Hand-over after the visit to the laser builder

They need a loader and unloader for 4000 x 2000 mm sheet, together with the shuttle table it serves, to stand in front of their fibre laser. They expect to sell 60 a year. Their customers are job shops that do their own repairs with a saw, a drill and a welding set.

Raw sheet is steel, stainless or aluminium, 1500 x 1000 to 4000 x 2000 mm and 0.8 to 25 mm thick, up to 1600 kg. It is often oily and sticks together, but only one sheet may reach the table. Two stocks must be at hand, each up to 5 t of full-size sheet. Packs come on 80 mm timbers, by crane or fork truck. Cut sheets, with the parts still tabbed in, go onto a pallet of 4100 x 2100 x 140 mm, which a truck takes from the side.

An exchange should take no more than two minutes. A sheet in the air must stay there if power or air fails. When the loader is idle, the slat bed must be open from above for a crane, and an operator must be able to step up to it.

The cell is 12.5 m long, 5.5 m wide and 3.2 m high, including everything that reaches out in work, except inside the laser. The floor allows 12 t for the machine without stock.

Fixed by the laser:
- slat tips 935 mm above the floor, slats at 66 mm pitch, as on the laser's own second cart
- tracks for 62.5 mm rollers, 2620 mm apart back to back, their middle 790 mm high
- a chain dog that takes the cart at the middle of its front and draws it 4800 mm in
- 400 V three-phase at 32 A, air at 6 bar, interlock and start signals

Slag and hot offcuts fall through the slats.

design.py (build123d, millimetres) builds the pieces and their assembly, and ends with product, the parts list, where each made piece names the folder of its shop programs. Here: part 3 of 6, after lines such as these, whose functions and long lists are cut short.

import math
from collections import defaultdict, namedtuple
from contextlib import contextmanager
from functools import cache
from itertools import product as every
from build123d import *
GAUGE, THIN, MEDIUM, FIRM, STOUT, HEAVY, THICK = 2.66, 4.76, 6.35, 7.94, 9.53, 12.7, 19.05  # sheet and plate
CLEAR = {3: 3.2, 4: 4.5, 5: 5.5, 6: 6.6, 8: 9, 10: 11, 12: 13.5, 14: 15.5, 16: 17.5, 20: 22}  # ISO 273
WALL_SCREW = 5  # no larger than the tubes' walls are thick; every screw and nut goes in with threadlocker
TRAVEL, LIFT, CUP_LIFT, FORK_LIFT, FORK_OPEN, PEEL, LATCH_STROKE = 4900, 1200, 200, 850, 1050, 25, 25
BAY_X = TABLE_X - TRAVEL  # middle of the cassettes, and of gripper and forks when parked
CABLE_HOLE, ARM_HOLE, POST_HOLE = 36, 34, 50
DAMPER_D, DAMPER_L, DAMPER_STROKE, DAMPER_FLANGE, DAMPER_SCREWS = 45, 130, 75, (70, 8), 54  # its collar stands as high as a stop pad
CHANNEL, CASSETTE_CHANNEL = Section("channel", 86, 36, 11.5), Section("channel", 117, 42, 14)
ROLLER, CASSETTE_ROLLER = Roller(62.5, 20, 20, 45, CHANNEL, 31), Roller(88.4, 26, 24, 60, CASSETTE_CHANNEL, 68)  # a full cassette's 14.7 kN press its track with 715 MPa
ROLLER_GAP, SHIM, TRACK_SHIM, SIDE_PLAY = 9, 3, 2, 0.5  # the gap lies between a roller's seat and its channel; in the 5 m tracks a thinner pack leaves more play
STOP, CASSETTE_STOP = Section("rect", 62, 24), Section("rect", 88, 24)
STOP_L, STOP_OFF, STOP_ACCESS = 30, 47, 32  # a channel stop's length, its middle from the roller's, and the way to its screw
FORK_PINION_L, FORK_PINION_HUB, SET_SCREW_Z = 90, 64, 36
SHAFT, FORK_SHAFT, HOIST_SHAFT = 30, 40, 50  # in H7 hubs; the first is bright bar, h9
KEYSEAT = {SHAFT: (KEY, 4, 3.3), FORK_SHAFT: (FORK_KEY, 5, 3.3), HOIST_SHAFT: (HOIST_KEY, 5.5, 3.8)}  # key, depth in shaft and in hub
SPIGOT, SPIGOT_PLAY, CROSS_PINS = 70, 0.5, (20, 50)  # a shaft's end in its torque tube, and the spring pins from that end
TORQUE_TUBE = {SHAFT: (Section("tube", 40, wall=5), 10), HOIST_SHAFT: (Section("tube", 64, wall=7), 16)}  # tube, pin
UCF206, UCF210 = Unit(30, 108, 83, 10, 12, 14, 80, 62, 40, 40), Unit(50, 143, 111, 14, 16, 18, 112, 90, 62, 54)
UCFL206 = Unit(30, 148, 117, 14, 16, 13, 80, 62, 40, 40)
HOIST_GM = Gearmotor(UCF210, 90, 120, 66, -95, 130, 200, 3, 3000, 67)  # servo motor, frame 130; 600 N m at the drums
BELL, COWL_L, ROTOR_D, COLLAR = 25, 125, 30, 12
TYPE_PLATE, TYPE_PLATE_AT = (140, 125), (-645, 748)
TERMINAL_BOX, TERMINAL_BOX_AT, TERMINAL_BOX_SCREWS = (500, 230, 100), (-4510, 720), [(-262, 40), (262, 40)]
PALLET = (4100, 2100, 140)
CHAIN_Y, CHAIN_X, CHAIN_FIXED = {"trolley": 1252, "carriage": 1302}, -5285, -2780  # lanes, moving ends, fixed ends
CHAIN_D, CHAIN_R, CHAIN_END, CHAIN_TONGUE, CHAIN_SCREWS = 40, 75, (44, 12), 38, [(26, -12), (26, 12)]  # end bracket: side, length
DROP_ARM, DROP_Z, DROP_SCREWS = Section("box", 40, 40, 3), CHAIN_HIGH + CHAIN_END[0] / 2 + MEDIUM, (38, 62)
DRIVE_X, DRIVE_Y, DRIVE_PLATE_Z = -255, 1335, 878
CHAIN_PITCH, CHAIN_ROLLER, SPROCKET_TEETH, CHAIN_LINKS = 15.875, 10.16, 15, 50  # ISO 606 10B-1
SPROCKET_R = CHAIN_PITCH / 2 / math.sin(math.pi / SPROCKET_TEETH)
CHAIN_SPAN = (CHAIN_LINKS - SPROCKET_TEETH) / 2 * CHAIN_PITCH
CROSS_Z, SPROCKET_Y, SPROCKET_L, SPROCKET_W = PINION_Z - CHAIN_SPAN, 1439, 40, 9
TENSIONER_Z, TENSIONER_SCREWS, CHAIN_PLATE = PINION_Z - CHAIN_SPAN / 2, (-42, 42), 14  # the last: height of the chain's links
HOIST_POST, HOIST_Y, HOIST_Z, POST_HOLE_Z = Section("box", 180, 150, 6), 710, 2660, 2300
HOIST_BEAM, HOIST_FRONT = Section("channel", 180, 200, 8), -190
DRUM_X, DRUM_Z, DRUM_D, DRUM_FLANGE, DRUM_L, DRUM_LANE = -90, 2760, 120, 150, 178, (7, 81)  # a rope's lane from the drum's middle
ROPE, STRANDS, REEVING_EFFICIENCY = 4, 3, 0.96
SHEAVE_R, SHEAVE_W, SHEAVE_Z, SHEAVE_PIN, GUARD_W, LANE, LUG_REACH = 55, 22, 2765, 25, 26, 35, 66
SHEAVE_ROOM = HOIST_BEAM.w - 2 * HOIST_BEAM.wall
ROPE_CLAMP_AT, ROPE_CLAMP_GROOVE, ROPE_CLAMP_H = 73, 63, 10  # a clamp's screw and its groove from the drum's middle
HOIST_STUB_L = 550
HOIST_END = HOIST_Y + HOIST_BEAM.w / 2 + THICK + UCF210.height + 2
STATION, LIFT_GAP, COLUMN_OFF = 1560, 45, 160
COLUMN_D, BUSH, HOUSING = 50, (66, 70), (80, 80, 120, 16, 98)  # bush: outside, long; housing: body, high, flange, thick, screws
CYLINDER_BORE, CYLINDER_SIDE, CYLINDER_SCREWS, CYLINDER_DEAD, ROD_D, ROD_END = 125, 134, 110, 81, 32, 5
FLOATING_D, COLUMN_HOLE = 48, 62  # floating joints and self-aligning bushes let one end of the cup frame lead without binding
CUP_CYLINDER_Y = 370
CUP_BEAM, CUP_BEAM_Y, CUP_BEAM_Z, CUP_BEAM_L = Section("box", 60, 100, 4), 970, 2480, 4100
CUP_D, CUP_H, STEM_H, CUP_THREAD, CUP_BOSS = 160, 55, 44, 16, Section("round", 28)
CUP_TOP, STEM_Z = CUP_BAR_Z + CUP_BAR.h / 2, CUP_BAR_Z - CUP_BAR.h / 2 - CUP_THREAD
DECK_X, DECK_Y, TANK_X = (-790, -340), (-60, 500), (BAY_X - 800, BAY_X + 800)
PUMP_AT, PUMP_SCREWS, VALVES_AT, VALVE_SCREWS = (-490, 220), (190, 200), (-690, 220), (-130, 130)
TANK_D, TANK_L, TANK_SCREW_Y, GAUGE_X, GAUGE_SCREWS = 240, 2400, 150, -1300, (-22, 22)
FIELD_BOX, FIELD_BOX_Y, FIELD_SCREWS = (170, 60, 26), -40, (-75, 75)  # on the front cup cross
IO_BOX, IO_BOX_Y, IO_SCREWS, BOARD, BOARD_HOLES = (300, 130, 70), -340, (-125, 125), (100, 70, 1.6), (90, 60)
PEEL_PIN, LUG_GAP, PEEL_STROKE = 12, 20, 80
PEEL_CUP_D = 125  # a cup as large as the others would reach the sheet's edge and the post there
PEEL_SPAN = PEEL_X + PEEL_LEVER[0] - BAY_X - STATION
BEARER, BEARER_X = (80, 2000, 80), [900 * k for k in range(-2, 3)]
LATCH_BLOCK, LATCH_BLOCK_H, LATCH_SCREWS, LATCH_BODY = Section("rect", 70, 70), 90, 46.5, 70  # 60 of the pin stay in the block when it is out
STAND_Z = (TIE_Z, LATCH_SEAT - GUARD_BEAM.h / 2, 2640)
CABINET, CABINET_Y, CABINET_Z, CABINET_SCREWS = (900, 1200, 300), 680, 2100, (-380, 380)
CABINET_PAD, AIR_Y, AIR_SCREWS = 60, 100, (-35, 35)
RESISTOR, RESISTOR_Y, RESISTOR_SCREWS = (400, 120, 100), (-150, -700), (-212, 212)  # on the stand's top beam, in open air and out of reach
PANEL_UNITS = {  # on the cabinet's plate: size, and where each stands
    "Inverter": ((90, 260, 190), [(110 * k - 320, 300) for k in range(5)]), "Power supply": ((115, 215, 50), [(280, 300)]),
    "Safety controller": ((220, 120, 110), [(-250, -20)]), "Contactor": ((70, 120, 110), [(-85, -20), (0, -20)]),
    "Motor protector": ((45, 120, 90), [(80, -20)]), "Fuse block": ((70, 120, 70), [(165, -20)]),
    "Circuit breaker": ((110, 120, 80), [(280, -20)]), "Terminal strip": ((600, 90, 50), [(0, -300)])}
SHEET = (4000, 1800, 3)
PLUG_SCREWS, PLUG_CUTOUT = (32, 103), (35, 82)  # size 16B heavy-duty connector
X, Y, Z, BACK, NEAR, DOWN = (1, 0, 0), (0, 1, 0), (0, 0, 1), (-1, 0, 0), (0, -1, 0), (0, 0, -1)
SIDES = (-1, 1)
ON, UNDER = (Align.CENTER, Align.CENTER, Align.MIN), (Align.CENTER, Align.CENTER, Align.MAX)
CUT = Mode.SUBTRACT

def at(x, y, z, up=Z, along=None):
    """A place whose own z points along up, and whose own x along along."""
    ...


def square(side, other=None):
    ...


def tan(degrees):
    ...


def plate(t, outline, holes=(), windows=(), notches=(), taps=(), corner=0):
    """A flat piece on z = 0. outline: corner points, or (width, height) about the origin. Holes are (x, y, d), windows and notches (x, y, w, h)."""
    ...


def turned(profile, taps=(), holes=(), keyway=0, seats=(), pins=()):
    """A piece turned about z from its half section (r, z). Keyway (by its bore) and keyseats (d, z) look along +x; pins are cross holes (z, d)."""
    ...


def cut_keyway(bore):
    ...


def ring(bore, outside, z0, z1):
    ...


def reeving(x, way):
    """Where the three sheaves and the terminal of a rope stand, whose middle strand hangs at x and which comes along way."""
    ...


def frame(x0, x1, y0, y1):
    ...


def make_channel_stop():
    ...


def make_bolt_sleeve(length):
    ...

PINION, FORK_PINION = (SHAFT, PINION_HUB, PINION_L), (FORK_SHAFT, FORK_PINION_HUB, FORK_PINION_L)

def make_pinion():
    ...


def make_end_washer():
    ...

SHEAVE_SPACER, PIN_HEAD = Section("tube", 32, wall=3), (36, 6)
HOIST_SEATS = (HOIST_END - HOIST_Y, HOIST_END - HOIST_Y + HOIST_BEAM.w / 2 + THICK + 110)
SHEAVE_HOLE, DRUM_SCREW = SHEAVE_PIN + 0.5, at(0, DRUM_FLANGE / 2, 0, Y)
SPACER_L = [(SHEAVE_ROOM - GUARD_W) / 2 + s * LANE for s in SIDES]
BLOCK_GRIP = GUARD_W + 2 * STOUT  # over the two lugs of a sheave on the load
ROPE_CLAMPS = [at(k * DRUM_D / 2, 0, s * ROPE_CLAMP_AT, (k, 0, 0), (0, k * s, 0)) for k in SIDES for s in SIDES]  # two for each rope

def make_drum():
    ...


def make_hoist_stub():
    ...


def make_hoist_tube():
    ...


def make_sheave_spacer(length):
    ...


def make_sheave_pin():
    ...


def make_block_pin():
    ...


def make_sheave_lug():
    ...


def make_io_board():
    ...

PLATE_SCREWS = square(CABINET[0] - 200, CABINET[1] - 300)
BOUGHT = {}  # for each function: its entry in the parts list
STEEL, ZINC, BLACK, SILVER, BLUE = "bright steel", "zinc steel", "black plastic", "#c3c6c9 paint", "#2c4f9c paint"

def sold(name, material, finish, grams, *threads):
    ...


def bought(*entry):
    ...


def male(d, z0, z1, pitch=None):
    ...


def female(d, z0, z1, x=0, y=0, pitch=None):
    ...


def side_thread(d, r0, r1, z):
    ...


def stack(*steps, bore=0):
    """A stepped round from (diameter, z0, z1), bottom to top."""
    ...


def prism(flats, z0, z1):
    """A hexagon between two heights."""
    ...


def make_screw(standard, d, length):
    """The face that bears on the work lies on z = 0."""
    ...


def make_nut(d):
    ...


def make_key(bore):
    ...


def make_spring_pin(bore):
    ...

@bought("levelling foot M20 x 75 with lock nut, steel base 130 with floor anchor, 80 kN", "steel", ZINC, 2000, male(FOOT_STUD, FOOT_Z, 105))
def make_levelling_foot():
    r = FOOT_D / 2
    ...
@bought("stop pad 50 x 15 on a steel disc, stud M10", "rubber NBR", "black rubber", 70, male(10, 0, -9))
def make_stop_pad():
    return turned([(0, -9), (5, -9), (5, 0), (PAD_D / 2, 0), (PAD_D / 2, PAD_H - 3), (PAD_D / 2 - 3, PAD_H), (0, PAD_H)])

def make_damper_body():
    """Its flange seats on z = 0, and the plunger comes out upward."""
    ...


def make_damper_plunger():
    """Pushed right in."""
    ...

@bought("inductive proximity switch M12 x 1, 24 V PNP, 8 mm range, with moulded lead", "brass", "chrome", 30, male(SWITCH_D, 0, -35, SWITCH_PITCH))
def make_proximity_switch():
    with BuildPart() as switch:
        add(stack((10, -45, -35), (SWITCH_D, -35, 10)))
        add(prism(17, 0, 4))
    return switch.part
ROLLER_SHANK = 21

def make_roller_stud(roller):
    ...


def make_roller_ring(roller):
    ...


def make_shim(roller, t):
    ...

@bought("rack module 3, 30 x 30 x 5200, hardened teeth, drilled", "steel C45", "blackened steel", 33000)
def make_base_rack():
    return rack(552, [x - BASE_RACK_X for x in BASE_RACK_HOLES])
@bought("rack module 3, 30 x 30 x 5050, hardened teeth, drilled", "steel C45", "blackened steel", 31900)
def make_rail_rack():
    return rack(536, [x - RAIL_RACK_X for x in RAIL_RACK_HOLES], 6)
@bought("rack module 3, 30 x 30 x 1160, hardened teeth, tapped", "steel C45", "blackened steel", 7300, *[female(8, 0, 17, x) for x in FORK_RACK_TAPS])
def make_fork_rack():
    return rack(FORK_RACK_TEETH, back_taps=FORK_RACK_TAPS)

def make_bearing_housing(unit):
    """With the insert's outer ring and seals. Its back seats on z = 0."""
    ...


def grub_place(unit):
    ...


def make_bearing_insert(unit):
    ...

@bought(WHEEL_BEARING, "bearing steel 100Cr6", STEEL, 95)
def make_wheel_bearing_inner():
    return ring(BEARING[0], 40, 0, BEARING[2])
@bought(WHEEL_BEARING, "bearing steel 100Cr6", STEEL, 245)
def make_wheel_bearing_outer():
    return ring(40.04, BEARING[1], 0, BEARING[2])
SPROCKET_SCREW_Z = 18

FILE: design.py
@bought("sprocket 10B-1, 15 teeth, bore 30, keyway 8", "steel C45", "steel", 640, side_thread(6, 28, SHAFT / 2, SPROCKET_SCREW_Z))
def make_sprocket():
    """The teeth stand on z = 0, a gap and the keyway look along +x."""
    seat = CHAIN_ROLLER / 2 + 0.1
    with BuildPart() as sprocket:
        add(stack((83, 0, SPROCKET_W), (56, SPROCKET_W, SPROCKET_L), bore=SHAFT))
        with BuildSketch():
            with PolarLocations(SPROCKET_R, SPROCKET_TEETH):
                Circle(seat)
                Polygon((-2, -4.75), (4.5, -8.2), (4.5, 8.2), (-2, 4.75), align=None)
        extrude(amount=SPROCKET_W, mode=CUT)
        cut_keyway(SHAFT)
        with Locations(at(0, 28, SPROCKET_SCREW_Z, Y)):
            Cylinder(3, 28, align=UNDER, mode=CUT)
    return sprocket.part


@bought(f"roller chain ISO 606 10B-1, {CHAIN_LINKS} links, for two sprockets of {SPROCKET_TEETH} teeth", "steel", "steel", 750)
def make_chain():
    """The upper sprocket lies at the origin, the lower one along -x."""
    wrap, run = SPROCKET_TEETH / 4, CHAIN_SPAN / CHAIN_PITCH
    pins = []
    for k in range(CHAIN_LINKS // 2 + 1):
        straight = min(max(k - wrap, 0), run)
        turn = math.radians((k - straight) * 360 / SPROCKET_TEETH)
        pins += {(round(SPROCKET_R * math.cos(turn) - straight * CHAIN_PITCH, 3), round(s * SPROCKET_R * math.sin(turn), 3) + 0.0) for s in SIDES}
    with BuildPart() as chain:
        with BuildSketch(Plane.XY.offset(-8.3), Plane.XY.offset(4.9)):
            with Locations((-CHAIN_SPAN / 2, 0)):
                SlotCenterToCenter(CHAIN_SPAN, 2 * SPROCKET_R + CHAIN_PLATE)
                SlotCenterToCenter(CHAIN_SPAN, 2 * SPROCKET_R - CHAIN_PLATE, mode=CUT)
        extrude(amount=3.4)
        with Locations(*pins):
            Cylinder(CHAIN_ROLLER / 2, 10)
            Cylinder(2.5, 19.6)
    return chain.part


@bought("chain tensioner for a reversing 10B-1 chain: two PE-UHMW shoes that a locked screw spreads by up to 25 each", "steel", ZINC, 900)
def make_chain_tensioner():
    """It seats on z = 0 between the chain's strands, and is drawn as set for a new chain."""
    middle = SPROCKET_Y - SPROCKET_W / 2 - DRIVE_Y - THICK
    with BuildPart() as tensioner:
        add(plate(8, (50, 110), [(0, y, CLEAR[8]) for y in TENSIONER_SCREWS], corner=6))
        Box(30, 30, middle - 10, align=ON)
        with BuildSketch(Plane.XY.offset(middle - 10)):
            Ellipse(SPROCKET_R - CHAIN_PLATE / 2 - 0.02, 29)
            Rectangle(20, 60, mode=CUT)
            Rectangle(22, 12)
        extrude(amount=20)
    return tensioner.part


# A gearmotor: its flange seats on z = 0, the hollow output shaft is z, and the motor stands off along +x.

def motor_axis(gm):
    return at(gm.r + BELL, gm.offset, gm.neck + gm.w / 2, X, Y)


def gear_wheel_r(gm):
    return abs(gm.offset) - ROTOR_D / 2 - 0.5 if gm.offset else gm.r - 14


def make_gear_case(gm):
    unit, wall = gm.unit, 7
    with BuildPart() as case:
        with BuildSketch():
            RectangleRounded(unit.side, unit.side, 12)
            with Locations(*square(unit.bolts)):
                Circle((unit.hole if gm.offset else unit.bolt) / 2, mode=CUT)
        extrude(amount=unit.flange + 4 * (not gm.offset))
        Cylinder(unit.hub / 2 - 6, gm.neck, align=ON)
        with BuildSketch(Plane.XY.offset(gm.neck)):
            with Locations((0, gm.offset / 5)):
                RectangleRounded(2 * gm.r, 2 * gm.r - 0.4 * gm.offset, 28)
        extrude(amount=gm.w)
        with Locations(motor_axis(gm)):
            Cylinder(min(gm.d, gm.w + 50) / 2 - 2, BELL, align=UNDER)
            Cylinder(gm.w / 2 - 16, 2 * gm.r + BELL - 30, align=UNDER)
            Cylinder(ROTOR_D / 2 + 0.02, gm.r + BELL + 32 * bool(gm.offset), align=UNDER, mode=CUT)
        with Locations((0, 0, gm.neck + 2 * wall)):
            Cylinder(gm.r - wall, gm.w - 4 * wall, align=ON, mode=CUT)
        Cylinder(unit.bore / 2 + 8.02, 2 * (gm.neck + gm.w), mode=CUT)
    return case.part


def collar_screw(gm):
    return at(0, gm.unit.bore / 2 + 8, gm.neck + gm.w + COLLAR / 2, Y)


def make_gear_output(gm):
    """The hollow shaft with its wheel."""
    sleeve, middle = gm.unit.bore + 16, gm.neck + gm.w / 2
    with BuildPart() as output:
        add(stack((sleeve, 2, middle - 15), (2 * gear_wheel_r(gm), middle - 15, middle + 15), (sleeve, middle + 15, gm.neck + gm.w + COLLAR), bore=gm.unit.bore))
        cut_keyway(gm.unit.bore)
        with Locations(collar_screw(gm)):
            Cylinder(3, sleeve / 2, align=UNDER, mode=CUT)
    return output.part


# The motor's pieces lie along z from its flange.

def make_stator(gm):
    """Finned frame, end shields, windings and terminal box."""
    r = gm.d / 2
    with BuildPart() as stator:
        add(stack((gm.d, 0, 14), (gm.d - 22, 14, gm.length - 14), (gm.d - 6, gm.length - 14, gm.length)))
        with BuildSketch(Plane.XY.offset(14)):
            with PolarLocations(r - 8, 20, 9):
                Rectangle(14, 4)
        extrude(amount=gm.length - 28)
        with BuildSketch(Plane((0, r - 20, gm.length / 2), x_dir=X, z_dir=Y)):
            RectangleRounded(0.5 * gm.d, 0.5 * gm.length, 8)
        extrude(amount=20 + 0.22 * gm.d)
        with Locations((0, 0, 24)):
            Cylinder(0.27 * gm.d + 0.4, gm.length - 48, align=ON, mode=CUT)
        Hole(ROTOR_D / 2 + 0.02)
    return stator.part


def make_rotor(gm):
    nose = gm.r + BELL + 30 if gm.offset else gm.r + BELL - gear_wheel_r(gm) - 0.5
    return stack((ROTOR_D, -nose, 26), (0.54 * gm.d, 26, gm.length - 26), (ROTOR_D, gm.length - 26, gm.length + 56), (12, gm.length + 56, gm.length + 95))


def make_brake(gm):
    return stack((0.8 * gm.d, gm.length, gm.length + 60), bore=ROTOR_D + 0.1)


def make_encoder(gm):
    return stack((58, gm.length + 60, gm.length + 105), bore=12.1)


def make_cowl(gm):
    r, z0, z1 = gm.d / 2, gm.length - 12, gm.length + COWL_L
    with BuildPart() as cowl:
        add(turned([(r - 3, z0), (r - 1.5, z0), (r - 1.5, z1 - 10), (r - 11.5, z1), (0, z1), (0, z1 - 1.5), (r - 12, z1 - 1.5), (r - 3, z1 - 10.5)]))
        with BuildSketch(Plane.XY.offset(z1)):
            with PolarLocations(0.55 * r, 12):
                Rectangle(0.4 * r, 7)
        extrude(amount=-2, mode=CUT)
    return cowl.part


SHEAVE = f"wire rope sheave 120 x {SHEAVE_W} for {ROPE} mm rope, sealed ball bearing, bore {SHEAVE_PIN}, with rope guard"


@bought(SHEAVE, "steel", ZINC, 1300)
def make_sheave():
    half, floor = SHEAVE_W / 2, SHEAVE_R - ROPE / 2
    side = [(floor, 1), (floor + 2, 3), (SHEAVE_R + 5, 5), (SHEAVE_R + 5, half - 1), (17, half - 1), (17, half), (SHEAVE_PIN / 2, half)]
    return turned(side + [(r, -z) for r, z in reversed(side)])


@bought(SHEAVE, "steel", ZINC, 130)
def make_rope_guard():
    """A stirrup that looks along +x, and stands 1 off the sheave's rim: a slack rope stays in its groove."""
    rim = SHEAVE_R + 5
    with BuildPart() as guard:
        with BuildSketch():
            Polygon((0, 0), (2 * rim, -2 * rim * tan(35)), (2 * rim, 2 * rim * tan(35)), align=None)
            Circle(rim + 3, mode=Mode.INTERSECT)
            Circle(20)
            Circle(SHEAVE_HOLE / 2, mode=CUT)
        extrude(amount=GUARD_W / 2, both=True)
        Cylinder(rim + 1, SHEAVE_W, mode=CUT)
    return guard.part


@bought("load measuring pin 25 x 180, 10 kN, 24 V, output 4 to 20 mA, with plug", "stainless steel", "stainless steel", 720, female(12, HOIST_BEAM.w - 0.5, HOIST_BEAM.w - 24.5))
def make_load_pin():
    with BuildPart() as pin:
        add(make_sheave_pin())
        Cylinder(7, PIN_HEAD[1] + 20, align=UNDER)
    return pin.part


TERMINAL = (-32, 34, 64)  # from the face that it is clamped on: its lower end, the top of its thread, its top


@bought("swaged rope terminal M12 for 4 mm wire rope", "stainless steel 316", "stainless steel", 70, male(12, *TERMINAL[:2]))
def make_rope_terminal():
    return stack((12, *TERMINAL[:2]), (7.5, *TERMINAL[1:]))


@bought("drum clamp plate for 4 mm wire rope, for a screw M8", "steel", ZINC, 45)
def make_rope_clamp():
    """The drum's barrel lies under z = 0, with its axis along y."""
    groove = ROPE_CLAMP_GROOVE - ROPE_CLAMP_AT
    with BuildPart() as clamp:
        with Locations((0, 0, -2)):
            add(plate(ROPE_CLAMP_H + 2, frame(-14, 14, groove - ROPE, DRUM_LANE[1] - ROPE_CLAMP_AT - 0.5), [(0, 0, CLEAR[8])]))
        with Locations(at(0, groove, -DRUM_D / 2, Y)):
            Cylinder(DRUM_D / 2, 60, mode=CUT)
            Cylinder(DRUM_D / 2 + ROPE, ROPE, mode=CUT)
    return clamp.part


PISTON_H, END_COVER = 30, (CYLINDER_DEAD - 30) / 2


CUP_CYLINDER = f"compact air cylinder {CYLINDER_BORE} x {CUP_LIFT}, inside thread M20, 6 bar, with position switches and meter-out valves"
CYLINDER_PORTS = (14, CYLINDER_DEAD + CUP_LIFT - 14)


@bought(CUP_CYLINDER, "aluminium", "aluminium", 6000, *[female(12, 0, 20, *p) for p in square(CYLINDER_SCREWS)])
def make_cup_cylinder_barrel():
    """Its front face seats on z = 0, and the rod comes out downward."""
    with BuildPart() as barrel:
        with BuildSketch():
            RectangleRounded(CYLINDER_SIDE, CYLINDER_SIDE, 10)
        extrude(amount=CYLINDER_DEAD + CUP_LIFT)
        with Locations((0, 0, END_COVER)):
            Cylinder(CYLINDER_BORE / 2, PISTON_H + CUP_LIFT, align=ON, mode=CUT)
        Cylinder(ROD_D / 2 + 0.02, END_COVER, align=ON, mode=CUT)
        with Locations(*square(CYLINDER_SCREWS)):
            Cylinder(6, 20, align=ON, mode=CUT)
        with Locations(*[at(0, -CYLINDER_SIDE / 2, z, NEAR) for z in CYLINDER_PORTS]):  # push-in ports, the lower one with a pilot check valve
            Cylinder(10, 22, align=ON)
    return barrel.part


@bought(CUP_CYLINDER, "stainless steel 304", "stainless steel", 2400, female(20, -ROD_END, 30 - ROD_END))
def make_cup_cylinder_rod():
    piston = END_COVER + CUP_LIFT
    with BuildPart() as rod:
        add(stack((ROD_D, -ROD_END, piston), (CYLINDER_BORE - 0.04, piston, piston + PISTON_H)))
        with Locations((0, 0, -ROD_END)):
            Cylinder(10, 30, align=ON, mode=CUT)
    return rod.part


@bought("floating joint M20 for a compact cylinder, gives 2 mm sideways and 5 degrees, 12 kN", "steel", ZINC, 480, male(20, -ROD_END, 26 - ROD_END), female(20, -LIFT_GAP, 28 - LIFT_GAP))
def make_floating_joint():
    with BuildPart() as joint:
        add(stack((36, -LIFT_GAP, 8 - LIFT_GAP), (FLOATING_D, 8 - LIFT_GAP, -ROD_END - 6), (30, -ROD_END - 6, -ROD_END), (20, -ROD_END, 26 - ROD_END)))
        with Locations((0, 0, -LIFT_GAP)):
            Cylinder(10, 28, align=ON, mode=CUT)
    return joint.part


@bought("self-aligning linear plain bearing 50 x 66 x 70, whose cushioned liner gives 1 mm and 3 degrees", "steel with a PTFE liner", "tin-plated steel", 450)
def make_bush():
    return ring(COLUMN_D, BUSH[0] + 0.08, 0, BUSH[1])


CUP, PEEL_CUP = [f"bellows suction cup {d}, NBR, on a spring plunger M16 with touch valve, {hold} N at 60 kPa" for d, hold in ((CUP_D, 1196), (PEEL_CUP_D, 730))]


@bought(CUP, "steel", ZINC, 130, male(CUP_THREAD, 0, CUP_THREAD))
def make_cup_stem():
    coils = [(16 + 8 * (k % 2), 4.5 * k - STEM_H, 4.5 * (k + 1) - STEM_H) for k in range(8)]
    with BuildPart() as stem:
        add(stack(*coils, (CUP_THREAD, -8, CUP_THREAD)))
        add(prism(24, -8, 0))
        Hole(4)
    return stem.part


@bought(PEEL_CUP, "steel", ZINC, 130, male(CUP_THREAD, 0, CUP_THREAD))
def make_peeler_stem():
    return make_cup_stem()


def bellows(d):
    r, top, lip = d / 2, -STEM_H, -STEM_H - CUP_H
    outside = [(4, top), (34, top), (36, top - 10), (r - 8, top - 20), (36, top - 32), (r, lip + 2), (r, lip)]
    return turned(outside + [(r - 5, lip), (30, top - 32), (r - 16, top - 20), (30, top - 12), (4, top - 12)])


@bought(CUP, "rubber NBR", "black rubber", 340)
def make_cup():
    return bellows(CUP_D)


@bought(PEEL_CUP, "rubber NBR", "black rubber", 210)
def make_peeler_cup():
    return bellows(PEEL_CUP_D)


@bought("hose elbow M16 for 8 mm vacuum hose", "brass", "chrome", 55, male(CUP_THREAD, 0, -CUP_THREAD))
def make_hose_elbow():
    with BuildPart() as elbow:
        add(stack((CUP_THREAD, -CUP_THREAD, 0), (20, 0, 28)))
        with Locations(at(0, 0, 17, X)):
            Cylinder(8, 26, align=ON)
            Cylinder(4, 26, align=ON, mode=CUT)
        with Locations((0, 0, 22)):
            Cylinder(4.5, 22 + CUP_THREAD, align=UNDER, mode=CUT)
    return elbow.part


@bought("vacuum switch M16, 24 V PNP, set to 0.6 bar, with plug", "brass", "chrome", 70, male(CUP_THREAD, 0, -CUP_THREAD))
def make_vacuum_switch():
    with BuildPart() as switch:
        add(stack((CUP_THREAD, -CUP_THREAD, 0), (22, 0, 30)))
        add(prism(24, 0, 7))
        with Locations(at(0, 0, 20, X)):
            Cylinder(6, 26, align=ON)
    return switch.part


FIELD_PORTS = [(30 * (k // 2) - 45, 14 * SIDES[k % 2]) for k in range(8)]


@bought("field input module, eight M12 sockets, 24 V, RS-485, IP67", "PA6", BLACK, 260)
def make_field_module():
    with BuildPart() as module:
        add(plate(6, FIELD_BOX[:2], [(x, 0, CLEAR[WALL_SCREW]) for x in FIELD_SCREWS], corner=6))
        add(plate(FIELD_BOX[2] - 8, (FIELD_BOX[0] - 40, FIELD_BOX[1]), corner=6))
        with Locations(*FIELD_PORTS):
            Cylinder(7, FIELD_BOX[2], align=ON)
    return module.part


PEEL_CYLINDER = f"air cylinder 50 x {PEEL_STROKE}, with eye and clevis, 6 bar"
PEEL_PISTON = (125, 145)  # from the rear pin, with the rod out


@bought(PEEL_CYLINDER, "aluminium", "aluminium", 900)
def make_peeler_barrel():
    """Its rear pin is z, and the rod runs along x."""
    with BuildPart() as barrel:
        with BuildSketch(Plane.XY.offset(-THICK / 2)):
            with Locations((16, 0)):
                SlotCenterToCenter(32, 28)
            Circle(PEEL_PIN / 2, mode=CUT)
        extrude(amount=THICK)
        with Locations(at(28, 0, 0, X)):
            Cylinder(29, 140, align=ON)
        with Locations(at(PEEL_PISTON[1], 0, 0, X)):
            Cylinder(25, PEEL_PISTON[1] - PEEL_PISTON[0] + PEEL_STROKE, align=UNDER, mode=CUT)
            Cylinder(10.02, 50, align=ON, mode=CUT)
    return barrel.part


@bought(PEEL_CYLINDER, "stainless steel 304", "stainless steel", 800)
def make_peeler_rod():
    with BuildPart() as rod:
        with Locations(at(PEEL_PISTON[0], 0, 0, X)):
            Cylinder(24.98, PEEL_PISTON[1] - PEEL_PISTON[0], align=ON)
            Cylinder(10, PEEL_SPAN - PEEL_PISTON[0] - 45, align=ON)
        with Locations((PEEL_SPAN - 18, 0)):
            Box(64, 26, LUG_GAP + 2 * STOUT)
        with Locations((PEEL_SPAN, 0)):
            Box(74, 26, LUG_GAP, mode=CUT)
            Hole(PEEL_PIN / 2)
    return rod.part


LATCH_CYLINDER, LATCH_ROD_END = "compact air cylinder 50 x 25, outside thread M12, 6 bar, with position switches", 5


@bought(LATCH_CYLINDER, "aluminium", "aluminium", 590)
def make_latch_barrel():
    with BuildPart() as barrel:
        with BuildSketch():
            RectangleRounded(64, 64, 6)
            with Locations(*square(LATCH_SCREWS)):
                Circle(CLEAR[6] / 2, mode=CUT)
        extrude(amount=LATCH_BODY)
        with Locations((0, 0, 15)):
            Cylinder(25, 15 + LATCH_STROKE, align=ON, mode=CUT)
        Cylinder(8.02, 15, align=ON, mode=CUT)
    return barrel.part


@bought(LATCH_CYLINDER, "stainless steel 304", "stainless steel", 150, male(12, -LATCH_ROD_END, -21))
def make_latch_rod():
    return stack((12, -21, -LATCH_ROD_END), (16, -LATCH_ROD_END, 15 + LATCH_STROKE), (49.96, 15 + LATCH_STROKE, 30 + LATCH_STROKE))


@bought("dry rotary vane vacuum pump, 25 m3/h, 400 V 0.75 kW, with filter and check valve", "cast iron", "#4a4e52 paint", 26000)
def make_vacuum_pump():
    with BuildPart() as pump:
        add(plate(8, (PUMP_SCREWS[0] + 26, PUMP_SCREWS[1] + 40), [(a, b, CLEAR[6]) for a, b in square(*PUMP_SCREWS)], corner=10))
        Box(90, 200, 40, align=ON)
        with Locations(at(0, -220, 95, Y)):
            add(stack((140, 0, 50), (150, 50, 230), (110, 230, 260), (156, 260, 420), (60, 420, 440)))
    return pump.part


@bought("vacuum tank 100 l with vacuum switch, 24 V", "steel", "#4a4e52 paint", 45000)
def make_vacuum_tank():
    r, half = TANK_D / 2, TANK_L / 2
    side = lambda k: [(0, half - k), (0.6 * r - k, half - 10 - k), (r - k, half - 45)]
    with BuildPart() as tank:
        for x in TANK_X:
            with Locations((x - BAY_X, 0)):
                add(plate(6, (30, 2 * TANK_SCREW_Y + 30), [(0, s * TANK_SCREW_Y, CLEAR[WALL_SCREW]) for s in SIDES], corner=6))
                Box(6, 120, 50, align=ON)
        with Locations(at(0, 0, r + 12, X)):
            for k, mode in ((0, Mode.ADD), (3, CUT)):
                add(turned(side(k) + [(a, -z) for a, z in reversed(side(k))]), mode=mode)
            Cylinder(6, TANK_L, mode=CUT)
    return tank.part


@bought("valve terminal for air and vacuum, ten coils 24 V 1 W, with a regulator of 0.5 bar for the cup lift's down stroke", "aluminium", "aluminium", 2200)
def make_valve_terminal():
    with BuildPart() as terminal:
        add(plate(8, (290, 70), [(x, 0, CLEAR[6]) for x in VALVE_SCREWS], corner=5))
        Box(230, 70, 30, align=ON)
        with GridLocations(22, 0, 10, 1):
            Box(20, 64, 66, align=ON)
    return terminal.part


GAUGE_BODY = (32, 26)  # beside its screws, and off its face


@bought("double-sheet sensor with sprung probe, 24 V, output 0 to 10 V", "aluminium", "aluminium", 1100)
def make_thickness_gauge():
    (x, off), lips, arm = GAUGE_BODY, STEM_Z - STEM_H - CUP_H - CUP_BEAM_Z, -CUP_BEAM.h / 2 - 16
    with BuildPart() as gauge:
        add(plate(6, (56, 64), [(0, y, CLEAR[4]) for y in GAUGE_SCREWS], corner=4))
        with Locations((x - 8, 0)):
            Box(16, 22, off, align=ON)
        with Locations((x, arm, (off - CUP_BEAM.w / 2) / 2)):
            Box(30, 24, off + CUP_BEAM.w / 2 + 16)
        with Locations(at(x, 0, off, Y)):
            add(stack((36, arm, 70), (14, 70, 90)))
        with Locations(at(x, 0, -CUP_BEAM.w / 2, Y)):
            add(stack((30, lips, lips + 20), (14, lips + 20, arm)))
    return gauge.part

IO_LID, IO_BOSS, IO_GLANDS = 6, 10, [45 * (k - 2.5) for k in range(6)]
IO_TERMINALS, IO_TERMINAL_Y = (-34.5, -23.5, -13.5, 8, 32), -30  # cylinder switches, gauge, vacuum switch, valves, supply and bus
IO_LID_SCREWS = square(IO_BOX[0] - 18, IO_BOX[1] - 18)
IO_DEPTH = IO_BOX[2] - IO_LID


@bought("die-cast enclosure 300 x 130 x 70, IP65, with six cable glands", "aluminium", SILVER, 900,
        *[female(4, IO_DEPTH, IO_DEPTH - 14, *p) for p in IO_LID_SCREWS], *[female(3, IO_BOSS, 2, *p) for p in square(*BOARD_HOLES)])
def make_io_box():
    with BuildPart() as box:
        add(plate(IO_DEPTH, IO_BOX[:2], [(x, 0, CLEAR[WALL_SCREW]) for x in IO_SCREWS], corner=8))
        with BuildSketch(Plane.XY.offset(3)):
            RectangleRounded(IO_BOX[0] - 6, IO_BOX[1] - 6, 5)
            with Locations(*IO_LID_SCREWS):
                RectangleRounded(14, 14, 3, mode=CUT)
        extrude(amount=IO_DEPTH, mode=CUT)
        with Locations(*[(a, b, 2) for a, b in square(*BOARD_HOLES)]):
            Cylinder(3.5, IO_BOSS - 2, align=ON)
            Cylinder(1.5, IO_BOSS - 2, align=ON, mode=CUT)
        with Locations(*[(a, b, IO_DEPTH) for a, b in IO_LID_SCREWS]):
            Cylinder(2, 14, align=UNDER, mode=CUT)
        with Locations(*[at(x, 3 - IO_BOX[1] / 2, 32, NEAR) for x in IO_GLANDS]):
            Cylinder(13, 20, align=ON)
            Cylinder(8, 20, align=ON, mode=CUT)
    return box.part


@bought("lid with seal for enclosure 300 x 130", "aluminium", SILVER, 420)
def make_io_lid():
    return plate(IO_LID, IO_BOX[:2], [(a, b, CLEAR[4]) for a, b in IO_LID_SCREWS], corner=8)


CABINET_BOLTS = [(y, z - CABINET_Z) for y in CABINET_SCREWS for z in STAND_Z[1:]]
CABINET_DEPTH, CABINET_BOSS, DOOR_SCREWS = CABINET[2] - 20, 22, square(CABINET[0] - 30, CABINET[1] - 30)[2:]
DOOR_HINGES, KNUCKLE = [(-CABINET[0] / 2 - 8, y) for y in (-400, 400)], (14, 30, 8)  # outside, length, pin
CABINET_OUTLET, TOWER_AT, DOOR_HOLES = (-250, 140), (300, 140), ((-250, -300), (-250, -480))
ENTRIES = {12: [(-20, 110 - 25 * k) for k in (0, 1, 2, 3, 4, 7, 8)], 8: [(15, 46 - 12 * k) for k in range(15)], 16: [(-15, -35)]}  # by cable size: x and y from the outlet's middle
EARTH_STUD, FAN_AT = (400, -420), (2 - CABINET[0] / 2, -350, CABINET_DEPTH / 2)


def knuckles(z, s):
    """The halves of both hinges about the height z: with s = -1 the cabinet's, with 1 the door's."""
    d, length, pin = KNUCKLE
    with Locations(*[at(x, y + s * length / 2, z, Y) for x, y in DOOR_HINGES]):
        Cylinder(d / 2, length)
        with Locations((5, -s * d / 2)):
            Box(10, d, length)
        Cylinder(pin / 2 + s * 0.02, length, mode=CUT)  # the pin is tight in the lower half


@bought("steel enclosure 900 x 1200 x 300, IP54, with hinges, earth stud, cable entry plate with gripping seals, and filter fan 24 V 12 W", "steel", "#34373b paint", 42000,
        *[female(8, CABINET_BOSS, 4, *p) for p in PLATE_SCREWS], *[female(6, CABINET_DEPTH, CABINET_DEPTH - 12, *p) for p in DOOR_SCREWS])
def make_cabinet():
    w, h, _ = CABINET
    with BuildPart() as cabinet:
        add(plate(CABINET_DEPTH, (w, h), corner=5))
        with Locations((0, 0, 2)):
            Box(w - 4, h - 4, CABINET_DEPTH - 14, align=ON, mode=CUT)
            Box(w - 56, h - 56, CABINET_DEPTH, align=ON, mode=CUT)
        with Locations(*CABINET_BOLTS):
            Cylinder(CLEAR[10] / 2, 6, mode=CUT)
        with Locations(*[(a, b, CABINET_BOSS) for a, b in PLATE_SCREWS]):
            Cylinder(10, CABINET_BOSS - 2, align=UNDER)
            Cylinder(4, CABINET_BOSS - 4, align=UNDER, mode=CUT)
        with Locations(*[(a, b, CABINET_DEPTH) for a, b in DOOR_SCREWS]):
            Cylinder(3, 12, align=UNDER, mode=CUT)
        with Locations(at(CABINET_OUTLET[0], -h / 2, CABINET_OUTLET[1], Y)):
            Box(260, 70, 16)
            for d, entries in ENTRIES.items():
                with Locations(*[(-y, x) for x, y in entries]):
                    Cylinder(d / 2, 16, mode=CUT)
        knuckles(CABINET_DEPTH, -1)
        with Locations((*EARTH_STUD, 2)):
            Cylinder(4, 20, align=ON)
        with Locations(at(*FAN_AT, X)):
            Box(180, 180, 45, align=ON)
            Cylinder(84, 45, align=ON, mode=CUT)
        with Locations(at(TOWER_AT[0], h / 2, TOWER_AT[1], Y)):
            Cylinder(11.25, 6, mode=CUT)
        with Locations(*[at(s * w / 2, s * 350, CABINET_DEPTH / 2, X) for s in SIDES]):
            with GridLocations(18, 0, 8, 1):
                Box(8, 150, 6, mode=CUT)
    return cabinet.part


@bought("sealed hinged door with earth stud for enclosure 900 x 1200", "steel", "#34373b paint", 17000)
def make_cabinet_door():
    with BuildPart() as door:
        add(plate(20, CABINET[:2], [(a, b, CLEAR[6]) for a, b in DOOR_SCREWS] + [(a, b, 22.5) for a, b in DOOR_HOLES], corner=5))
        Box(CABINET[0] - 56, CABINET[1] - 56, 20 - GAUGE, align=ON, mode=CUT)
        with Locations(EARTH_STUD):
            Cylinder(4, 20, align=ON)
        knuckles(0, 1)
    return door.part


@bought("knurled hinge pin 8 x 60 for an enclosure's door", "steel", ZINC, 26)
def make_hinge_pin():
    d, length, pin = KNUCKLE
    return stack((pin, -length, length), (d - 2, length, length + 3))


@bought("braking resistor 100 ohm 1 kW, 5.6 kW at 750 V, with thermal switch, in a vented steel case, IP20", "steel", ZINC, 4200)
def make_braking_resistor():
    w, h, deep = RESISTOR
    with BuildPart() as resistor:
        add(plate(2, (w + 48, h), [(x, 0, CLEAR[WALL_SCREW]) for x in RESISTOR_SCREWS]))
        Box(w, h, deep, align=ON)
        with Locations((0, 0, deep)):
            with GridLocations(16, 0, 22, 1):
                Box(8, h, deep - 20, align=UNDER, mode=CUT)
    return resistor.part


@bought("steel terminal box 500 x 230 x 100, IP65, with lid, wall lugs, glands and terminals 24 V", "steel", "#74787c paint", 5200)
def make_terminal_box():
    w, h, deep = TERMINAL_BOX
    with BuildPart() as box:
        add(plate(deep - 15, (w - 4, h - 4), corner=4))
        with Locations((0, 0, deep - 15)):
            add(plate(15, (w, h), corner=6))
        with Locations((0, 0, 1.5)):
            Box(w - 12, h - 12, deep - 3, align=ON, mode=CUT)
        with Locations(*TERMINAL_BOX_SCREWS):
            Box(30, 24, 3, align=ON)
            Cylinder(CLEAR[WALL_SCREW] / 2, 3, align=ON, mode=CUT)
    return box.part


@bought("type plate 140 x 125, anodised, self-adhesive", "aluminium", "aluminium", 47)
def make_type_plate():
    return plate(1, TYPE_PLATE, corner=4)


@bought("star knob 63 with stud M12 x 48", "PA6", BLACK, 110, male(12, 0, -48))
def make_star_knob():
    with BuildPart() as knob:
        add(stack((12, -48, 0), (26, 0, 20)))
        with BuildSketch(Plane.XY.offset(20)):
            Circle(31.5)
            with PolarLocations(36, 7):
                Circle(10, mode=CUT)
        extrude(amount=20)
    return knob.part


@bought("timber bearer 80 x 80 x 2000 of a pack of sheets", "pine", "#b89a68 paint", 6400)
def make_bearer():
    return plate(BEARER[2], BEARER[:2])


CHAIN_WALL = 3.5


@bought("end bracket with strain relief for energy chain 40 x 40, PA6", "PA6", BLACK, 20)
def make_chain_end():
    """It seats on z = 0, and the chain leaves along -x."""
    side, length = CHAIN_END
    with BuildPart() as bracket:
        add(plate(CHAIN_WALL, frame(0, CHAIN_TONGUE, -side / 2, side / 2), [(*p, CLEAR[WALL_SCREW]) for p in CHAIN_SCREWS]))
        with Locations((length / 2, 0, side / 2)):
            Box(length, side, side)
            Box(length, side - 2 * CHAIN_WALL, side - 2 * CHAIN_WALL, mode=CUT)
    return bracket.part


def make_grommet(d, wall):
    """For a hole of d in a wall that lies below z = 0."""
    return stack((d + 6, -wall - 2, -wall), (d, -wall, 0), (d + 8, 0, 3), bore=d - 6)


def make_cable_liner(length):
    """A long grommet, whose flange lies on z = 0."""
    return stack((ARM_HOLE + 2, -length - 2, -length), (ARM_HOLE, -length, 0), (ARM_HOLE + 6, 0, 2), bore=ARM_HOLE - 3)


def make_panel_unit(name):
    (w, h, deep), _ = PANEL_UNITS[name]
    with BuildPart() as unit:
        add(plate(3, (w, h), [(0, s * (h / 2 - 8), CLEAR[5]) for s in SIDES]))
        Box(w, h - 36, deep - 12, align=ON)
        Box(w - 12, h - 56, deep, align=ON)
        if name == "Inverter":  # its heat sink
            with Locations((0, 0, 8)):
                with GridLocations(8, 0, 10, 1):
                    Box(5.5, h, 62, align=ON, mode=CUT)
    return unit.part


@bought("air service unit G1/2, 6 bar, with filter, dump valve and two 5/2 valves 24 V", "aluminium", "aluminium", 2600)
def make_air_unit():
    with BuildPart() as unit:
        add(plate(6, (280, 100), [(0, y, CLEAR[WALL_SCREW]) for y in AIR_SCREWS], corner=6))
        with Locations((-80, 0), (80, 0)):
            Box(110, 64, 70, align=ON)
        with Locations(*[at(x, 0, 38, Y) for x in (55, 105)]):
            add(stack((44, -130, 0), (36, 0, 70)))
    return unit.part


@bought("steel sheet 4000 x 1800 x 3, the work", "steel", "#dcdcd8 paint", math.prod(SHEET) * 0.00785)
def make_sheet():
    return plate(SHEET[2], SHEET[:2])


@bought("timber pallet 4100 x 2100 x 140 for cut sheets", "pine", "#7a5c3e paint", 170000)
def make_pallet():
    (length, width, high), bearer, board = PALLET, 100, 180
    with BuildPart() as pallet:
        with GridLocations((length - bearer) / 5, 0, 6, 1):
            Box(bearer, width, bearer, align=ON)
        with Locations((0, 0, bearer)), GridLocations(0, (width - board) / 8, 1, 9):
            Box(length, board, high - bearer, align=ON)
    return pallet.part


PANEL_THREAD = male(22, 0, -16, 1.5)


@bought("panel nut M22 x 1.5", "PA6", BLACK, 4, female(22, 0, 6, pitch=1.5))
def make_panel_nut():
    with BuildPart() as nut:
        add(prism(27, 0, 6))
        Hole(11)
    return nut.part


@bought("emergency stop button 22 mm, 40 mm head, twist release, 2 NC, sealed IP65 front and back", "PA6", "red plastic", 60, PANEL_THREAD)
def make_stop_button():
    return stack((20, -45, -16), (22, -16, 0), (30, 0, 11), (20, 11, 20), (40, 20, 36), (32, 36, 39))


def rotary_handle(plate_size, grip):
    with BuildPart() as handle:
        add(stack((20, -45, -16), (22, -16, 0)))
        with BuildSketch():
            Ellipse(*plate_size)
        extrude(amount=8)
        with BuildSketch():
            SlotOverall(*grip)
        extrude(amount=26)
    return handle.part


@bought("main switch 400 V 40 A, three poles, lockable handle", "PA6", "red plastic", 240, PANEL_THREAD)
def make_main_switch():
    return rotary_handle((33, 32), (58, 14))


@bought("isolator 400 V 40 A with oval handle", "PA6", BLACK, 200, PANEL_THREAD)
def make_isolator():
    return rotary_handle((45, 19), (70, 16))


@bought("signal tower 24 V 5 W, three lamps and buzzer", "PC", "#e0a21c plastic", 350, PANEL_THREAD)
def make_signal_tower():
    return stack((22, -16, 0), (46, 0, 25), (50, 25, 65), (46, 65, 68), (50, 68, 108), (46, 108, 111), (50, 111, 150))


CONNECTORS = {"": "six poles and earth, 400 V 35 A", "Signal ": "40 poles for 24 V signals", "Air ": "pneumatic modules for a 12 mm hose"}  # each fits only its own socket
HOOD_Z, HOOD_OUTLET = (26, 82), -118


def make_socket():
    with BuildPart() as socket:
        add(plate(4, (46, 120), [(x, y, CLEAR[4]) for x, y in square(*PLUG_SCREWS)], corner=6))
        add(plate(HOOD_Z[0], (44, 84), corner=6))
        Box(PLUG_CUTOUT[0] - 1, PLUG_CUTOUT[1] - 4, 14, align=UNDER)
    return socket.part


@bought("clip-on locking lever for a heavy-duty connector size 16B", "PA6", BLACK, 25)
def make_locking_lever():
    with BuildPart() as lever:
        with Locations((0, 0, 9)):
            add(plate(HOOD_Z[0] - 10, frame(-28, 28, -10, 58), notches=[(0, 0, 44, 84)]))
            add(plate(40, frame(-28, 28, 45, 58), corner=3))
    return lever.part


def make_plug():
    middle = sum(HOOD_Z) / 2
    with BuildPart() as plug:
        with BuildSketch(Plane.XY.offset(HOOD_Z[0])):
            with Locations((0, -14)):
                RectangleRounded(56, 118, 12)
        extrude(amount=HOOD_Z[1] - HOOD_Z[0])
        fillet(plug.edges().group_by(Axis.Z)[-1], 8)
        with Locations(at(0, HOOD_OUTLET, middle, Y)):
            add(stack((30, 0, 14), (40, 14, 32), (34, 32, 50)))
    return plug.part


# ======== Putting it together

S355, S235, DC01, C45 = "structural steel S355", "mild steel S235", "steel DC01", "steel C45"
GREY, RED, PALE, SILL_GREY = (S355, "#74787c paint"), (S355, "#d8401e paint"), (S355, "#c4c8cb paint"), (S355, "#aaa9a2 paint")
GREY_SHEET, RED_SHEET, DARK_SHEET, PURPLE_SHEET, PALE_SHEET = [(DC01, f"{colour} paint") for colour in ("#74787c", "#e04a26", "#3a3d41", "#232348", "#b9bcbf")]
BRIGHT, BLACKENED, PLATED, RAW = (C45, STEEL), (C45, "blackened steel"), (S355, ZINC), (S235, "#4b4640 steel")
OWN, AGAINST, IN, OUT, WITH, WOUND = "own", "against", "in", "out", "with", "wound"  # how a copy comes: along or against its z, from the middle or the side, with the last, wound in place
PIECES, COPIES, PLACES, BOXES, BODIES, JOINS, HINGES, COUPLES = {}, defaultdict(list), {}, {}, defaultdict(list), [], [], []
STEPS, LAST, STAGE = [[]], [], [("frame", GREY)]
PLUNGERS = {}  # for each shock absorber: its slide, its two parts, and what pushes it in
DRIVEN, TERMINALS = {}, {}  # the fixed and the moving part of each motor or cylinder; where each motor's cable enters
FLIP = Rot(180, 0, 0)


@contextmanager
def aside(group, way, travel=None, body=None, kind=None):
    """What is put meanwhile is built aside, and then brought in as one; without a travel, way is a path."""
    STEPS.append([])
    STAGE.append((body or STAGE[-1][0], kind or STAGE[-1][1]))
    yield
    STAGE.pop()
    steps = STEPS.pop()
    STEPS[-1] += [{"group": group, "steps": steps}, {"put": ["@" + group], **({"from": way, "travel": travel} if travel else {"path": way})}]


@cache
def built(make, size):
    part = make(*size)
    box = part.bounding_box(optimal=False)
    return part, list(every(*zip(box.min, box.max)))


def put(make, places, way=OWN, to=(), how="weld", travel=None, body=None, kind=None, name=None, size=(), entry=None, path=None):
    """Sets copies of a piece, as the next step of the assembly, and joins each to those of `to` that it touches."""
    folder = "_".join([make.__name__.removeprefix("make_"), *(f"{k:g}" for k in size if isinstance(k, (int, float)))])
    name, (material, finish) = name or folder.replace("_", " ").capitalize(), kind or STAGE[-1][1]
    PIECES.setdefault(name, entry or BOUGHT.get(make) or {"folder": folder, "material": material, "finish": finish})
    (part, corners), names, steps, last = built(make, size), [], {}, list(LAST)
    LAST.clear()
    for k, place in enumerate(places):
        copy, plane = f"{name}-{len(COPIES[name]) + 1}", Plane(place)
        points = [plane.origin + plane.x_dir * x + plane.y_dir * y + plane.z_dir * z for x, y, z in corners]
        BOXES[copy], PLACES[copy] = [(min(c), max(c)) for c in zip(*points)], place
        COPIES[name].append(type(part)(part.wrapped.Moved(place.wrapped)))
        BODIES[body[k] if isinstance(body, list) else body or STAGE[-1][0]].append(copy)
        JOINS.extend([copy, other, how] for other in to if all(a0 < b1 + 0.1 and b0 < a1 + 0.1 for (a0, a1), (b0, b1) in zip(BOXES[copy], BOXES[other])))
        if way == WITH:
            step = last[k]
        elif way == WOUND:
            STEPS[-1].append(step := {"put": [], "in_place": WOUND})
        else:
            side = math.copysign(1, sum(BOXES[copy][1]))
            toward = Vector({OWN: plane.z_dir, AGAINST: -plane.z_dir, OUT: (0, side, 0), IN: (0, -side, 0)}.get(way, way))
            reach, heading = [p.dot(toward) for p in points], tuple(round(v, 4) + 0.0 for v in toward)
            if heading not in steps:
                moves = {"path": path} if path else {"from": heading, "travel": travel or round(max(reach) - min(reach) + 10)}
                STEPS[-1].append(steps.setdefault(heading, {"put": [], **moves}))
            step = steps[heading]
        step["put"].append(copy)
        LAST.append(step)
        names.append(copy)
    return names


def placed(name):
    return COPIES[name]


def hinge(name, on, place):
    """A body that turns all round about the z of its place."""
    HINGES.append({"name": name, "type": "hinge", "on": on, "moves": name, "at": place.position, "axis": Plane(place).z_dir})
    return name


def upright(x, y, z):
    return at(x, y, z, BACK, Z)


def across(x, y, z):
    return at(x, y, z, Z, Y)


def sideways(x, y, z, t):
    """For a plate drawn in x and z, with its middle at y."""
    return at(x, y + t / 2, z, NEAR, X)


def facing(x, y, z, s=1):
    """For a plate drawn in y and z, which stands on the face at x and looks along s."""
    return at(x, y, z, (s, 0, 0), (0, s, 0))


def outward(x, y, z, s, along=X):
    return at(x, s * y, z, (0, s, 0), along)


def inward(x, y, z, s, along=X):
    return at(x, s * y, z, (0, -s, 0), along)


def spots(places, points, z=0):
    return [place * Pos(x, y, z) for place in places for x, y in points]


def screws(standard, d, length, places, **more):
    word = {"ISO4017": "Bolt", "ISO4762": "Cap screw", "ISO7380": "Button screw", "ISO10642": "Countersunk screw", "ISO4026": "Set screw"}[standard]
    more.setdefault("travel", length + 2)
    return put(make_screw, places, size=(standard, d, length), name=f"{word} M{d}x{length}", entry={"bought": f"{standard} M{d}x{length}"}, **more)


def nuts(d, places, **more):
    return put(make_nut, places, size=(d,), name=f"Nut M{d}", entry={"bought": f"ISO4032 M{d}"}, **more)


def sheet_screws(places):
    return screws("ISO7380", WALL_SCREW, 10, places)


def sleeves(length, mouths, tubes):
    """mouths: places on a tube's wall, looking out."""
    put(make_bolt_sleeve, [mouth * at(0, 0, 0, Y, DOWN) for mouth in mouths], Plane(mouths[0]).z_dir, tubes, size=(length,), kind=GREY)


def grommets(d, wall, places, **more):
    put(make_grommet, places, size=(d, wall), name=f"Grommet {d}", entry=sold(f"open cable grommet for a {d} hole, EPDM", "rubber EPDM", "black rubber", d / 4), **more)


def drop_arm(make_arm, make_bracket, x, y, under, top):
    """It brings a carriage's cables down to the end of its energy chain, in a liner that reaches through the tube's wall to top."""
    arm = put(make_arm, [upright(x, y, DROP_Z)], DOWN, under)
    put(make_bracket, [at(x, y, DROP_Z - MEDIUM)], DOWN, arm)
    length = top - DROP_Z + MEDIUM
    put(make_cable_liner, [at(x, y, DROP_Z - MEDIUM, DOWN)], size=(length,), name=f"Cable liner {length:.0f}",
        entry=sold(f"cable sleeve with flange and lip for a {ARM_HOLE} hole, {length:.0f} long, EPDM", "rubber EPDM", "black rubber", length / 5))
    end = [at(CHAIN_X, CHAIN_Y[STAGE[-1][0]], DROP_Z - MEDIUM, DOWN)]
    put(make_chain_end, end)
    sheet_screws(spots(end, CHAIN_SCREWS, CHAIN_WALL))


def rollers(places, shim=SHIM, roller=ROLLER):
    word, on_shims = "Roller" if roller is ROLLER else "Cassette roller", [place * Pos(0, 0, shim) for place in places]
    name, grams = f"combined roller {roller.d} x {roller.w}, sealed, with thrust roller and stud M{roller.stud}, {roller.kn} kN", roller.d ** 2 * roller.w / 100
    put(make_shim, places, size=(roller, shim), name=f"Shim pack {roller.stud}x{shim}",
        entry=sold(f"pack of shim rings {roller.stud} x {roller.hub} x 0.5, {shim} thick", "steel", STEEL, roller.hub ** 2 * shim / 200))
    put(make_roller_stud, on_shims, size=(roller,), name=f"{word} stud", entry=sold(name, "bearing steel 100Cr6", STEEL, 0.5 * grams, male(roller.stud, 0, -ROLLER_SHANK)))
    put(make_roller_ring, on_shims, WITH, size=(roller,), name=f"{word} ring", entry=sold(name, "bearing steel 100Cr6", STEEL, 0.36 * grams))


def dampers(name, places, out, pushed_by):
    """A pair of shock absorbers, whose plungers stand out of their collars by out."""
    bodies = [f"{side} {name} plunger" for side in ("near", "far")]
    cases = put(make_damper_body, places)
    plungers = put(make_damper_plunger, [place * Pos(0, 0, out) for place in places], WITH, body=bodies)
    screws("ISO7380", 6, 16, spots(places, square(DAMPER_SCREWS), DAMPER_FLANGE[1]))
    for body, place, case, plunger, other in zip(bodies, places, cases, plungers, pushed_by):
        PLUNGERS[body] = slide(body, STAGE[-1][0], body, place.position, Plane(place).z_dir, round(-out, 2), round(DAMPER_STROKE - out, 2)), [case, plunger], other


def channel_stops(holes, way, **more):
    """holes: places on a channel's back, looking into it."""
    stops = put(make_channel_stop, [hole * Pos(-STOP_L / 2, 0, CHANNEL.wall + STOP.h / 2) for hole in holes], way, kind=PLATED, **more)
    screws("ISO4762", 12, 30, [hole * FLIP for hole in holes])
    return stops


def keys(bore, shafts, z, **more):
    (w, h, length), deep, _ = KEYSEAT[bore]
    return put(make_key, [shaft * at(bore / 2 - deep, 0, z, X, Z) for shaft in shafts], size=(bore,), name=f"Key {w}x{h}x{length}",
               entry=sold(f"parallel key DIN6885 A {w} x {h} x {length}, steel C45", C45, STEEL, w * h * length * 0.0075), **more)


def bearings(unit, places, turning, way=OWN, **more):
    """Flange bearing units; their inner rings belong to the turning bodies."""
    code = {UCF206: "UCF206", UCF210: "UCF210", UCFL206: "UCFL206"}[unit]
    name, grams = f"flanged bearing unit {code}, shaft {unit.bore}", unit.bore ** 2
    put(make_bearing_housing, places, way, size=(unit,), name=f"{code} housing", entry=sold(name, "cast iron", "#6c7075 paint", grams), **more)
    put(make_bearing_insert, places, WITH, size=(unit,), name=f"{code} inner ring", body=turning,
        entry=sold(name, "bearing steel 100Cr6", STEEL, grams / 7, side_thread(6, unit.ring / 2, unit.bore / 2, unit.height - 4.5)))
    screws("ISO4026", 6, (unit.ring - unit.bore) // 2, [place * grub_place(unit) for place in places], body=turning)


def pinions(places, way, turning, make=make_pinion, size=PINION, **screw_way):
    bore, hub, _ = size
    gears = put(make, places, way, body=turning, kind=BLACKENED)
    screws("ISO4026", 6, (hub - bore) // 2, [place * at(0, hub / 2, SET_SCREW_Z, Y) for place in places], body=turning, **screw_way)
    return gears


def gearmotor(kind, gm, place, shaft, way=OWN, travel=None, key=0):
    """A brake gearmotor with encoder on a shaft. Gives the place of the screw that locks its hollow shaft."""
    name = f"bevel gearbox {gm.ratio}:1 with brake motor 400 V {gm.kw} kW {gm.rpm} rpm and absolute safety encoder, hollow shaft {gm.unit.bore}"
    motor, rotor = place * motor_axis(gm), hinge(shaft.replace("shaft", "rotor"), STAGE[-1][0], place * motor_axis(gm))
    threads = {make_gear_case: [] if gm.offset else [female(gm.unit.bolt, 0, gm.unit.flange + 4, *p) for p in square(gm.unit.bolts)],
               make_gear_output: [side_thread(6, gm.unit.bore / 2 + 8, gm.unit.bore / 2, gm.neck + gm.w + COLLAR / 2)]}
    parts, output = {}, place * Rot(0, 0, key)
    TERMINALS[shaft] = motor * at(0, 0.72 * gm.d, gm.length / 2, Y)
    for make, where, body, material, finish, density in (
            (make_gear_case, place, None, "cast iron", BLUE, 6), (make_gear_output, output, shaft, C45, STEEL, 7.8), (make_stator, motor, None, "electrical steel and copper", SILVER, 3.8),
            (make_rotor, motor, rotor, C45, STEEL, 7), (make_brake, motor, None, "steel", ZINC, 5), (make_encoder, motor, None, "aluminium", BLACK, 2.5),
            (make_cowl, motor, None, "steel", SILVER, 7.8)):
        word = make.__name__.removeprefix("make_").replace("_", " ")
        parts[word], = put(make, [where], WITH if parts else way, travel=travel, body=body, size=(gm,), name=f"{kind} {word}",
                           entry=sold(name, material, finish, built(make, (gm,))[0].volume * density / 1000, *threads.get(make, ())))
    COUPLES.append({"follows": rotor, "drive": shaft, "ratio": gm.ratio, "between": [parts["rotor"], parts["gear output"]], "unit": True})
    DRIVEN[shaft] = [parts["stator"], parts["rotor"]]
    return [output * collar_screw(gm)]


def spring_pins(bore, stubs, length, body):
    tube, d = TORQUE_TUBE[bore]
    put(make_spring_pin, [stub * at(0, 0, length - k, X) for stub in stubs for k in CROSS_PINS], body=body, size=(bore,), name=f"Spring pin {d}",
        entry=sold(f"slotted spring pin ISO 8752 {d} x {tube.w}, heavy duty", "spring steel", "oiled spring steel", d ** 3 / 65),
        to=[copy for copy in BODIES[body] if "tube" in copy or "stub" in copy], how="press")


def line_shaft(bore, make_tube, make_stub, x, z, end, length, body, key_side):
    """A torque tube with a stub pinned into each end. Gives the stubs' places."""
    stubs = [inward(x, end, z, s, key_side) for s in SIDES]
    put(make_tube, [at(x, length - end - SPIGOT + 2, z, key_side, Y)], body=body, kind=(S355, STEEL))
    put(make_stub, stubs, AGAINST, travel=SPIGOT + 10, body=body, kind=BRIGHT)
    spring_pins(bore, stubs, length, body)
    return stubs


def sheaves(axles, z, way, travel=170):
    """axles: the x and y of each, and the way that its guard looks."""
    places = [at(x, y, z, Y, guard) for x, y, guard in axles]
    put(make_sheave, places, way, travel=travel)
    put(make_rope_guard, places, WITH)


def end_screws(places, make=make_end_washer, **more):
    put(make, places, kind=PLATED, **more)
    screws("ISO4017", 12, 25, spots(places, [(0, 0)], THIN), **more)


def weighing(falls, way):
    """The pins that measure: under the near front rope and the far rear one."""
    return [(reeving(x, way)[2], s) for (x, _), s in zip(falls, SIDES)]


def top_sheaves(falls, way, z, wall):
    """Two for each rope, between spacers on pins through both walls."""
    half, lead_in = SHEAVE_ROOM / 2, (way, 0, 1)
    axles = [(x, s, lane, guard) for fall, lane in falls for x, guard in zip(reeving(fall, way)[::2], (lead_in, Z)) for s in SIDES]
    sheaves([(x, s * HOIST_Y + lane, guard) for x, s, lane, guard in axles], z, Z)
    for length in SPACER_L:
        starts = [(x, s * HOIST_Y + (-half if (lane < 0) == (length == SPACER_L[0]) else half - length)) for x, s, lane, _ in axles]
        put(make_sheave_spacer, [across(x, y, z) for x, y in starts], Z, travel=120, size=(length,), kind=PLATED)
    for make, measures in ((make_sheave_pin, False), (make_load_pin, True)):
        heads = [outward(x, HOIST_Y - half - wall, z, s) for x, s, _, _ in axles if ((x, s) in weighing(falls, way)) == measures]
        put(make, heads, AGAINST, travel=HOIST_BEAM.w + 5, kind=(C45, ZINC))
    end_screws([outward(x, HOIST_Y + half + wall, z, s) for x, s, _, _ in axles])


def bottom_sheaves(falls, way, seat, up, on):
    """One for each rope, between two lugs that stand on the load, or with up = -1 hang under it."""
    z, axles = seat + up * LUG_REACH, [(reeving(x, way)[1], s * HOIST_Y + lane) for x, lane in falls for s in SIDES]
    put(make_sheave_lug, [at(x, y + k * (GUARD_W + STOUT) / 2 + up * STOUT / 2, z, (0, -up, 0)) for x, y in axles for k in SIDES], (0, 0, up), on)
    sheaves([(x, y, DOWN) for x, y in axles], z, (0, 0, up), 100)
    put(make_block_pin, [at(x, y - BLOCK_GRIP / 2, z, Y) for x, y in axles], AGAINST, kind=(C45, ZINC))
    end_screws([at(x, y + BLOCK_GRIP / 2, z, Y) for x, y in axles])


def rope_ends(falls, way, top, wall, below):
    """Two nuts clamp each terminal in a wall, and set its rope's length."""
    ends = [(reeving(x, way)[3], s * HOIST_Y + lane) for x, lane in falls for s in SIDES]
    put(make_rope_terminal, [at(x, y, top) for x, y in ends], travel=140)
    nuts(12, [at(x, y, top) for x, y in ends], travel=130)
    nuts(12, [at(x, y, top - wall, DOWN) for x, y in ends], travel=below)


def winch(name, x, z, motor_way, way):
    """A gearmotor and two drums on one shaft, brought in through the slots of four cheeks."""
    shaft, off = hinge(f"{name} shaft", STAGE[-1][0], at(x, 0, z, Y)), HOIST_BEAM.w / 2 + THICK
    flange, inner, outer = inward(x, HOIST_Y - off, z, -1, motor_way), inward(x, HOIST_Y - off, z, 1), [outward(x, HOIST_Y + off, z, s) for s in SIDES]
    with aside(f"{name} drive", way, 250):
        stubs = line_shaft(HOIST_SHAFT, make_hoist_tube, make_hoist_stub, x, z, HOIST_END, HOIST_STUB_L, shaft, DOWN)
        keys(HOIST_SHAFT, stubs[:1], HOIST_SEATS[1], body=shaft)
        screws("ISO4026", 6, 8, gearmotor("Hoist", HOIST_GM, flange, shaft, NEAR, HOIST_STUB_L, key=0 if motor_way == DOWN else -90), body=shaft)
        bearings(UCF210, [inner], shaft, Y, travel=HOIST_STUB_L)
        keys(HOIST_SHAFT, stubs, HOIST_SEATS[0], body=shaft)
        drums = [at(x, s * HOIST_Y, z, Y, DOWN) for s in SIDES]
        put(make_drum, drums, OUT, travel=HOIST_END - HOIST_Y + DRUM_L, body=shaft, kind=BRIGHT)
        screws("ISO4026", 10, (DRUM_FLANGE - HOIST_SHAFT) // 2, [drum * DRUM_SCREW for drum in drums], body=shaft)
        clamps = [drum * clamp for drum in drums for clamp in ROPE_CLAMPS]
        put(make_rope_clamp, clamps, body=shaft, travel=30)
        screws("ISO4017", 8, 20, spots(clamps, [(0, 0)], ROPE_CLAMP_H), body=shaft)
        bearings(UCF210, outer, shaft, travel=70)
    screws("ISO4017", UCF210.bolt, 35, spots([inner, *outer], square(UCF210.bolts), UCF210.flange), travel=120)
    for a, b in square(UCF210.bolts):
        screws("ISO4017", UCF210.bolt, 35, spots([flange], [(a, b)], UCF210.flange), path=[(0, 36, 0), tuple(Plane(flange).y_dir * math.copysign(150, b))])


def lift_stations(z):
    return [at(BAY_X + a * STATION, s * CUP_CYLINDER_Y, z, Z, (s, 0, 0)) for a in SIDES for s in SIDES]


def io_box(place):
    put(make_io_box, [place])
    screws("ISO4762", WALL_SCREW, 10, spots([place], [(x, 0) for x in IO_SCREWS], 3), travel=100)
    put(make_io_board, [place * Pos(0, 0, IO_BOSS)], kind=("FR4", "green"), name="Io board", travel=IO_DEPTH)
    screws("ISO4762", 3, 8, spots([place], square(*BOARD_HOLES), IO_BOSS + BOARD[2]))
    put(make_io_lid, [place * Pos(0, 0, IO_DEPTH)])
    screws("ISO4762", 4, 16, spots([place], IO_LID_SCREWS, IO_BOX[2]))


def valve_terminal(place):
    put(make_valve_terminal, [place])
    screws("ISO4762", 6, 16, spots([place], [(x, 0) for x in VALVE_SCREWS], 8))


def panel_device(make, place, t):
    put(make, [place])
    put(make_panel_nut, [place * Pos(0, 0, -t) * FLIP], travel=45)
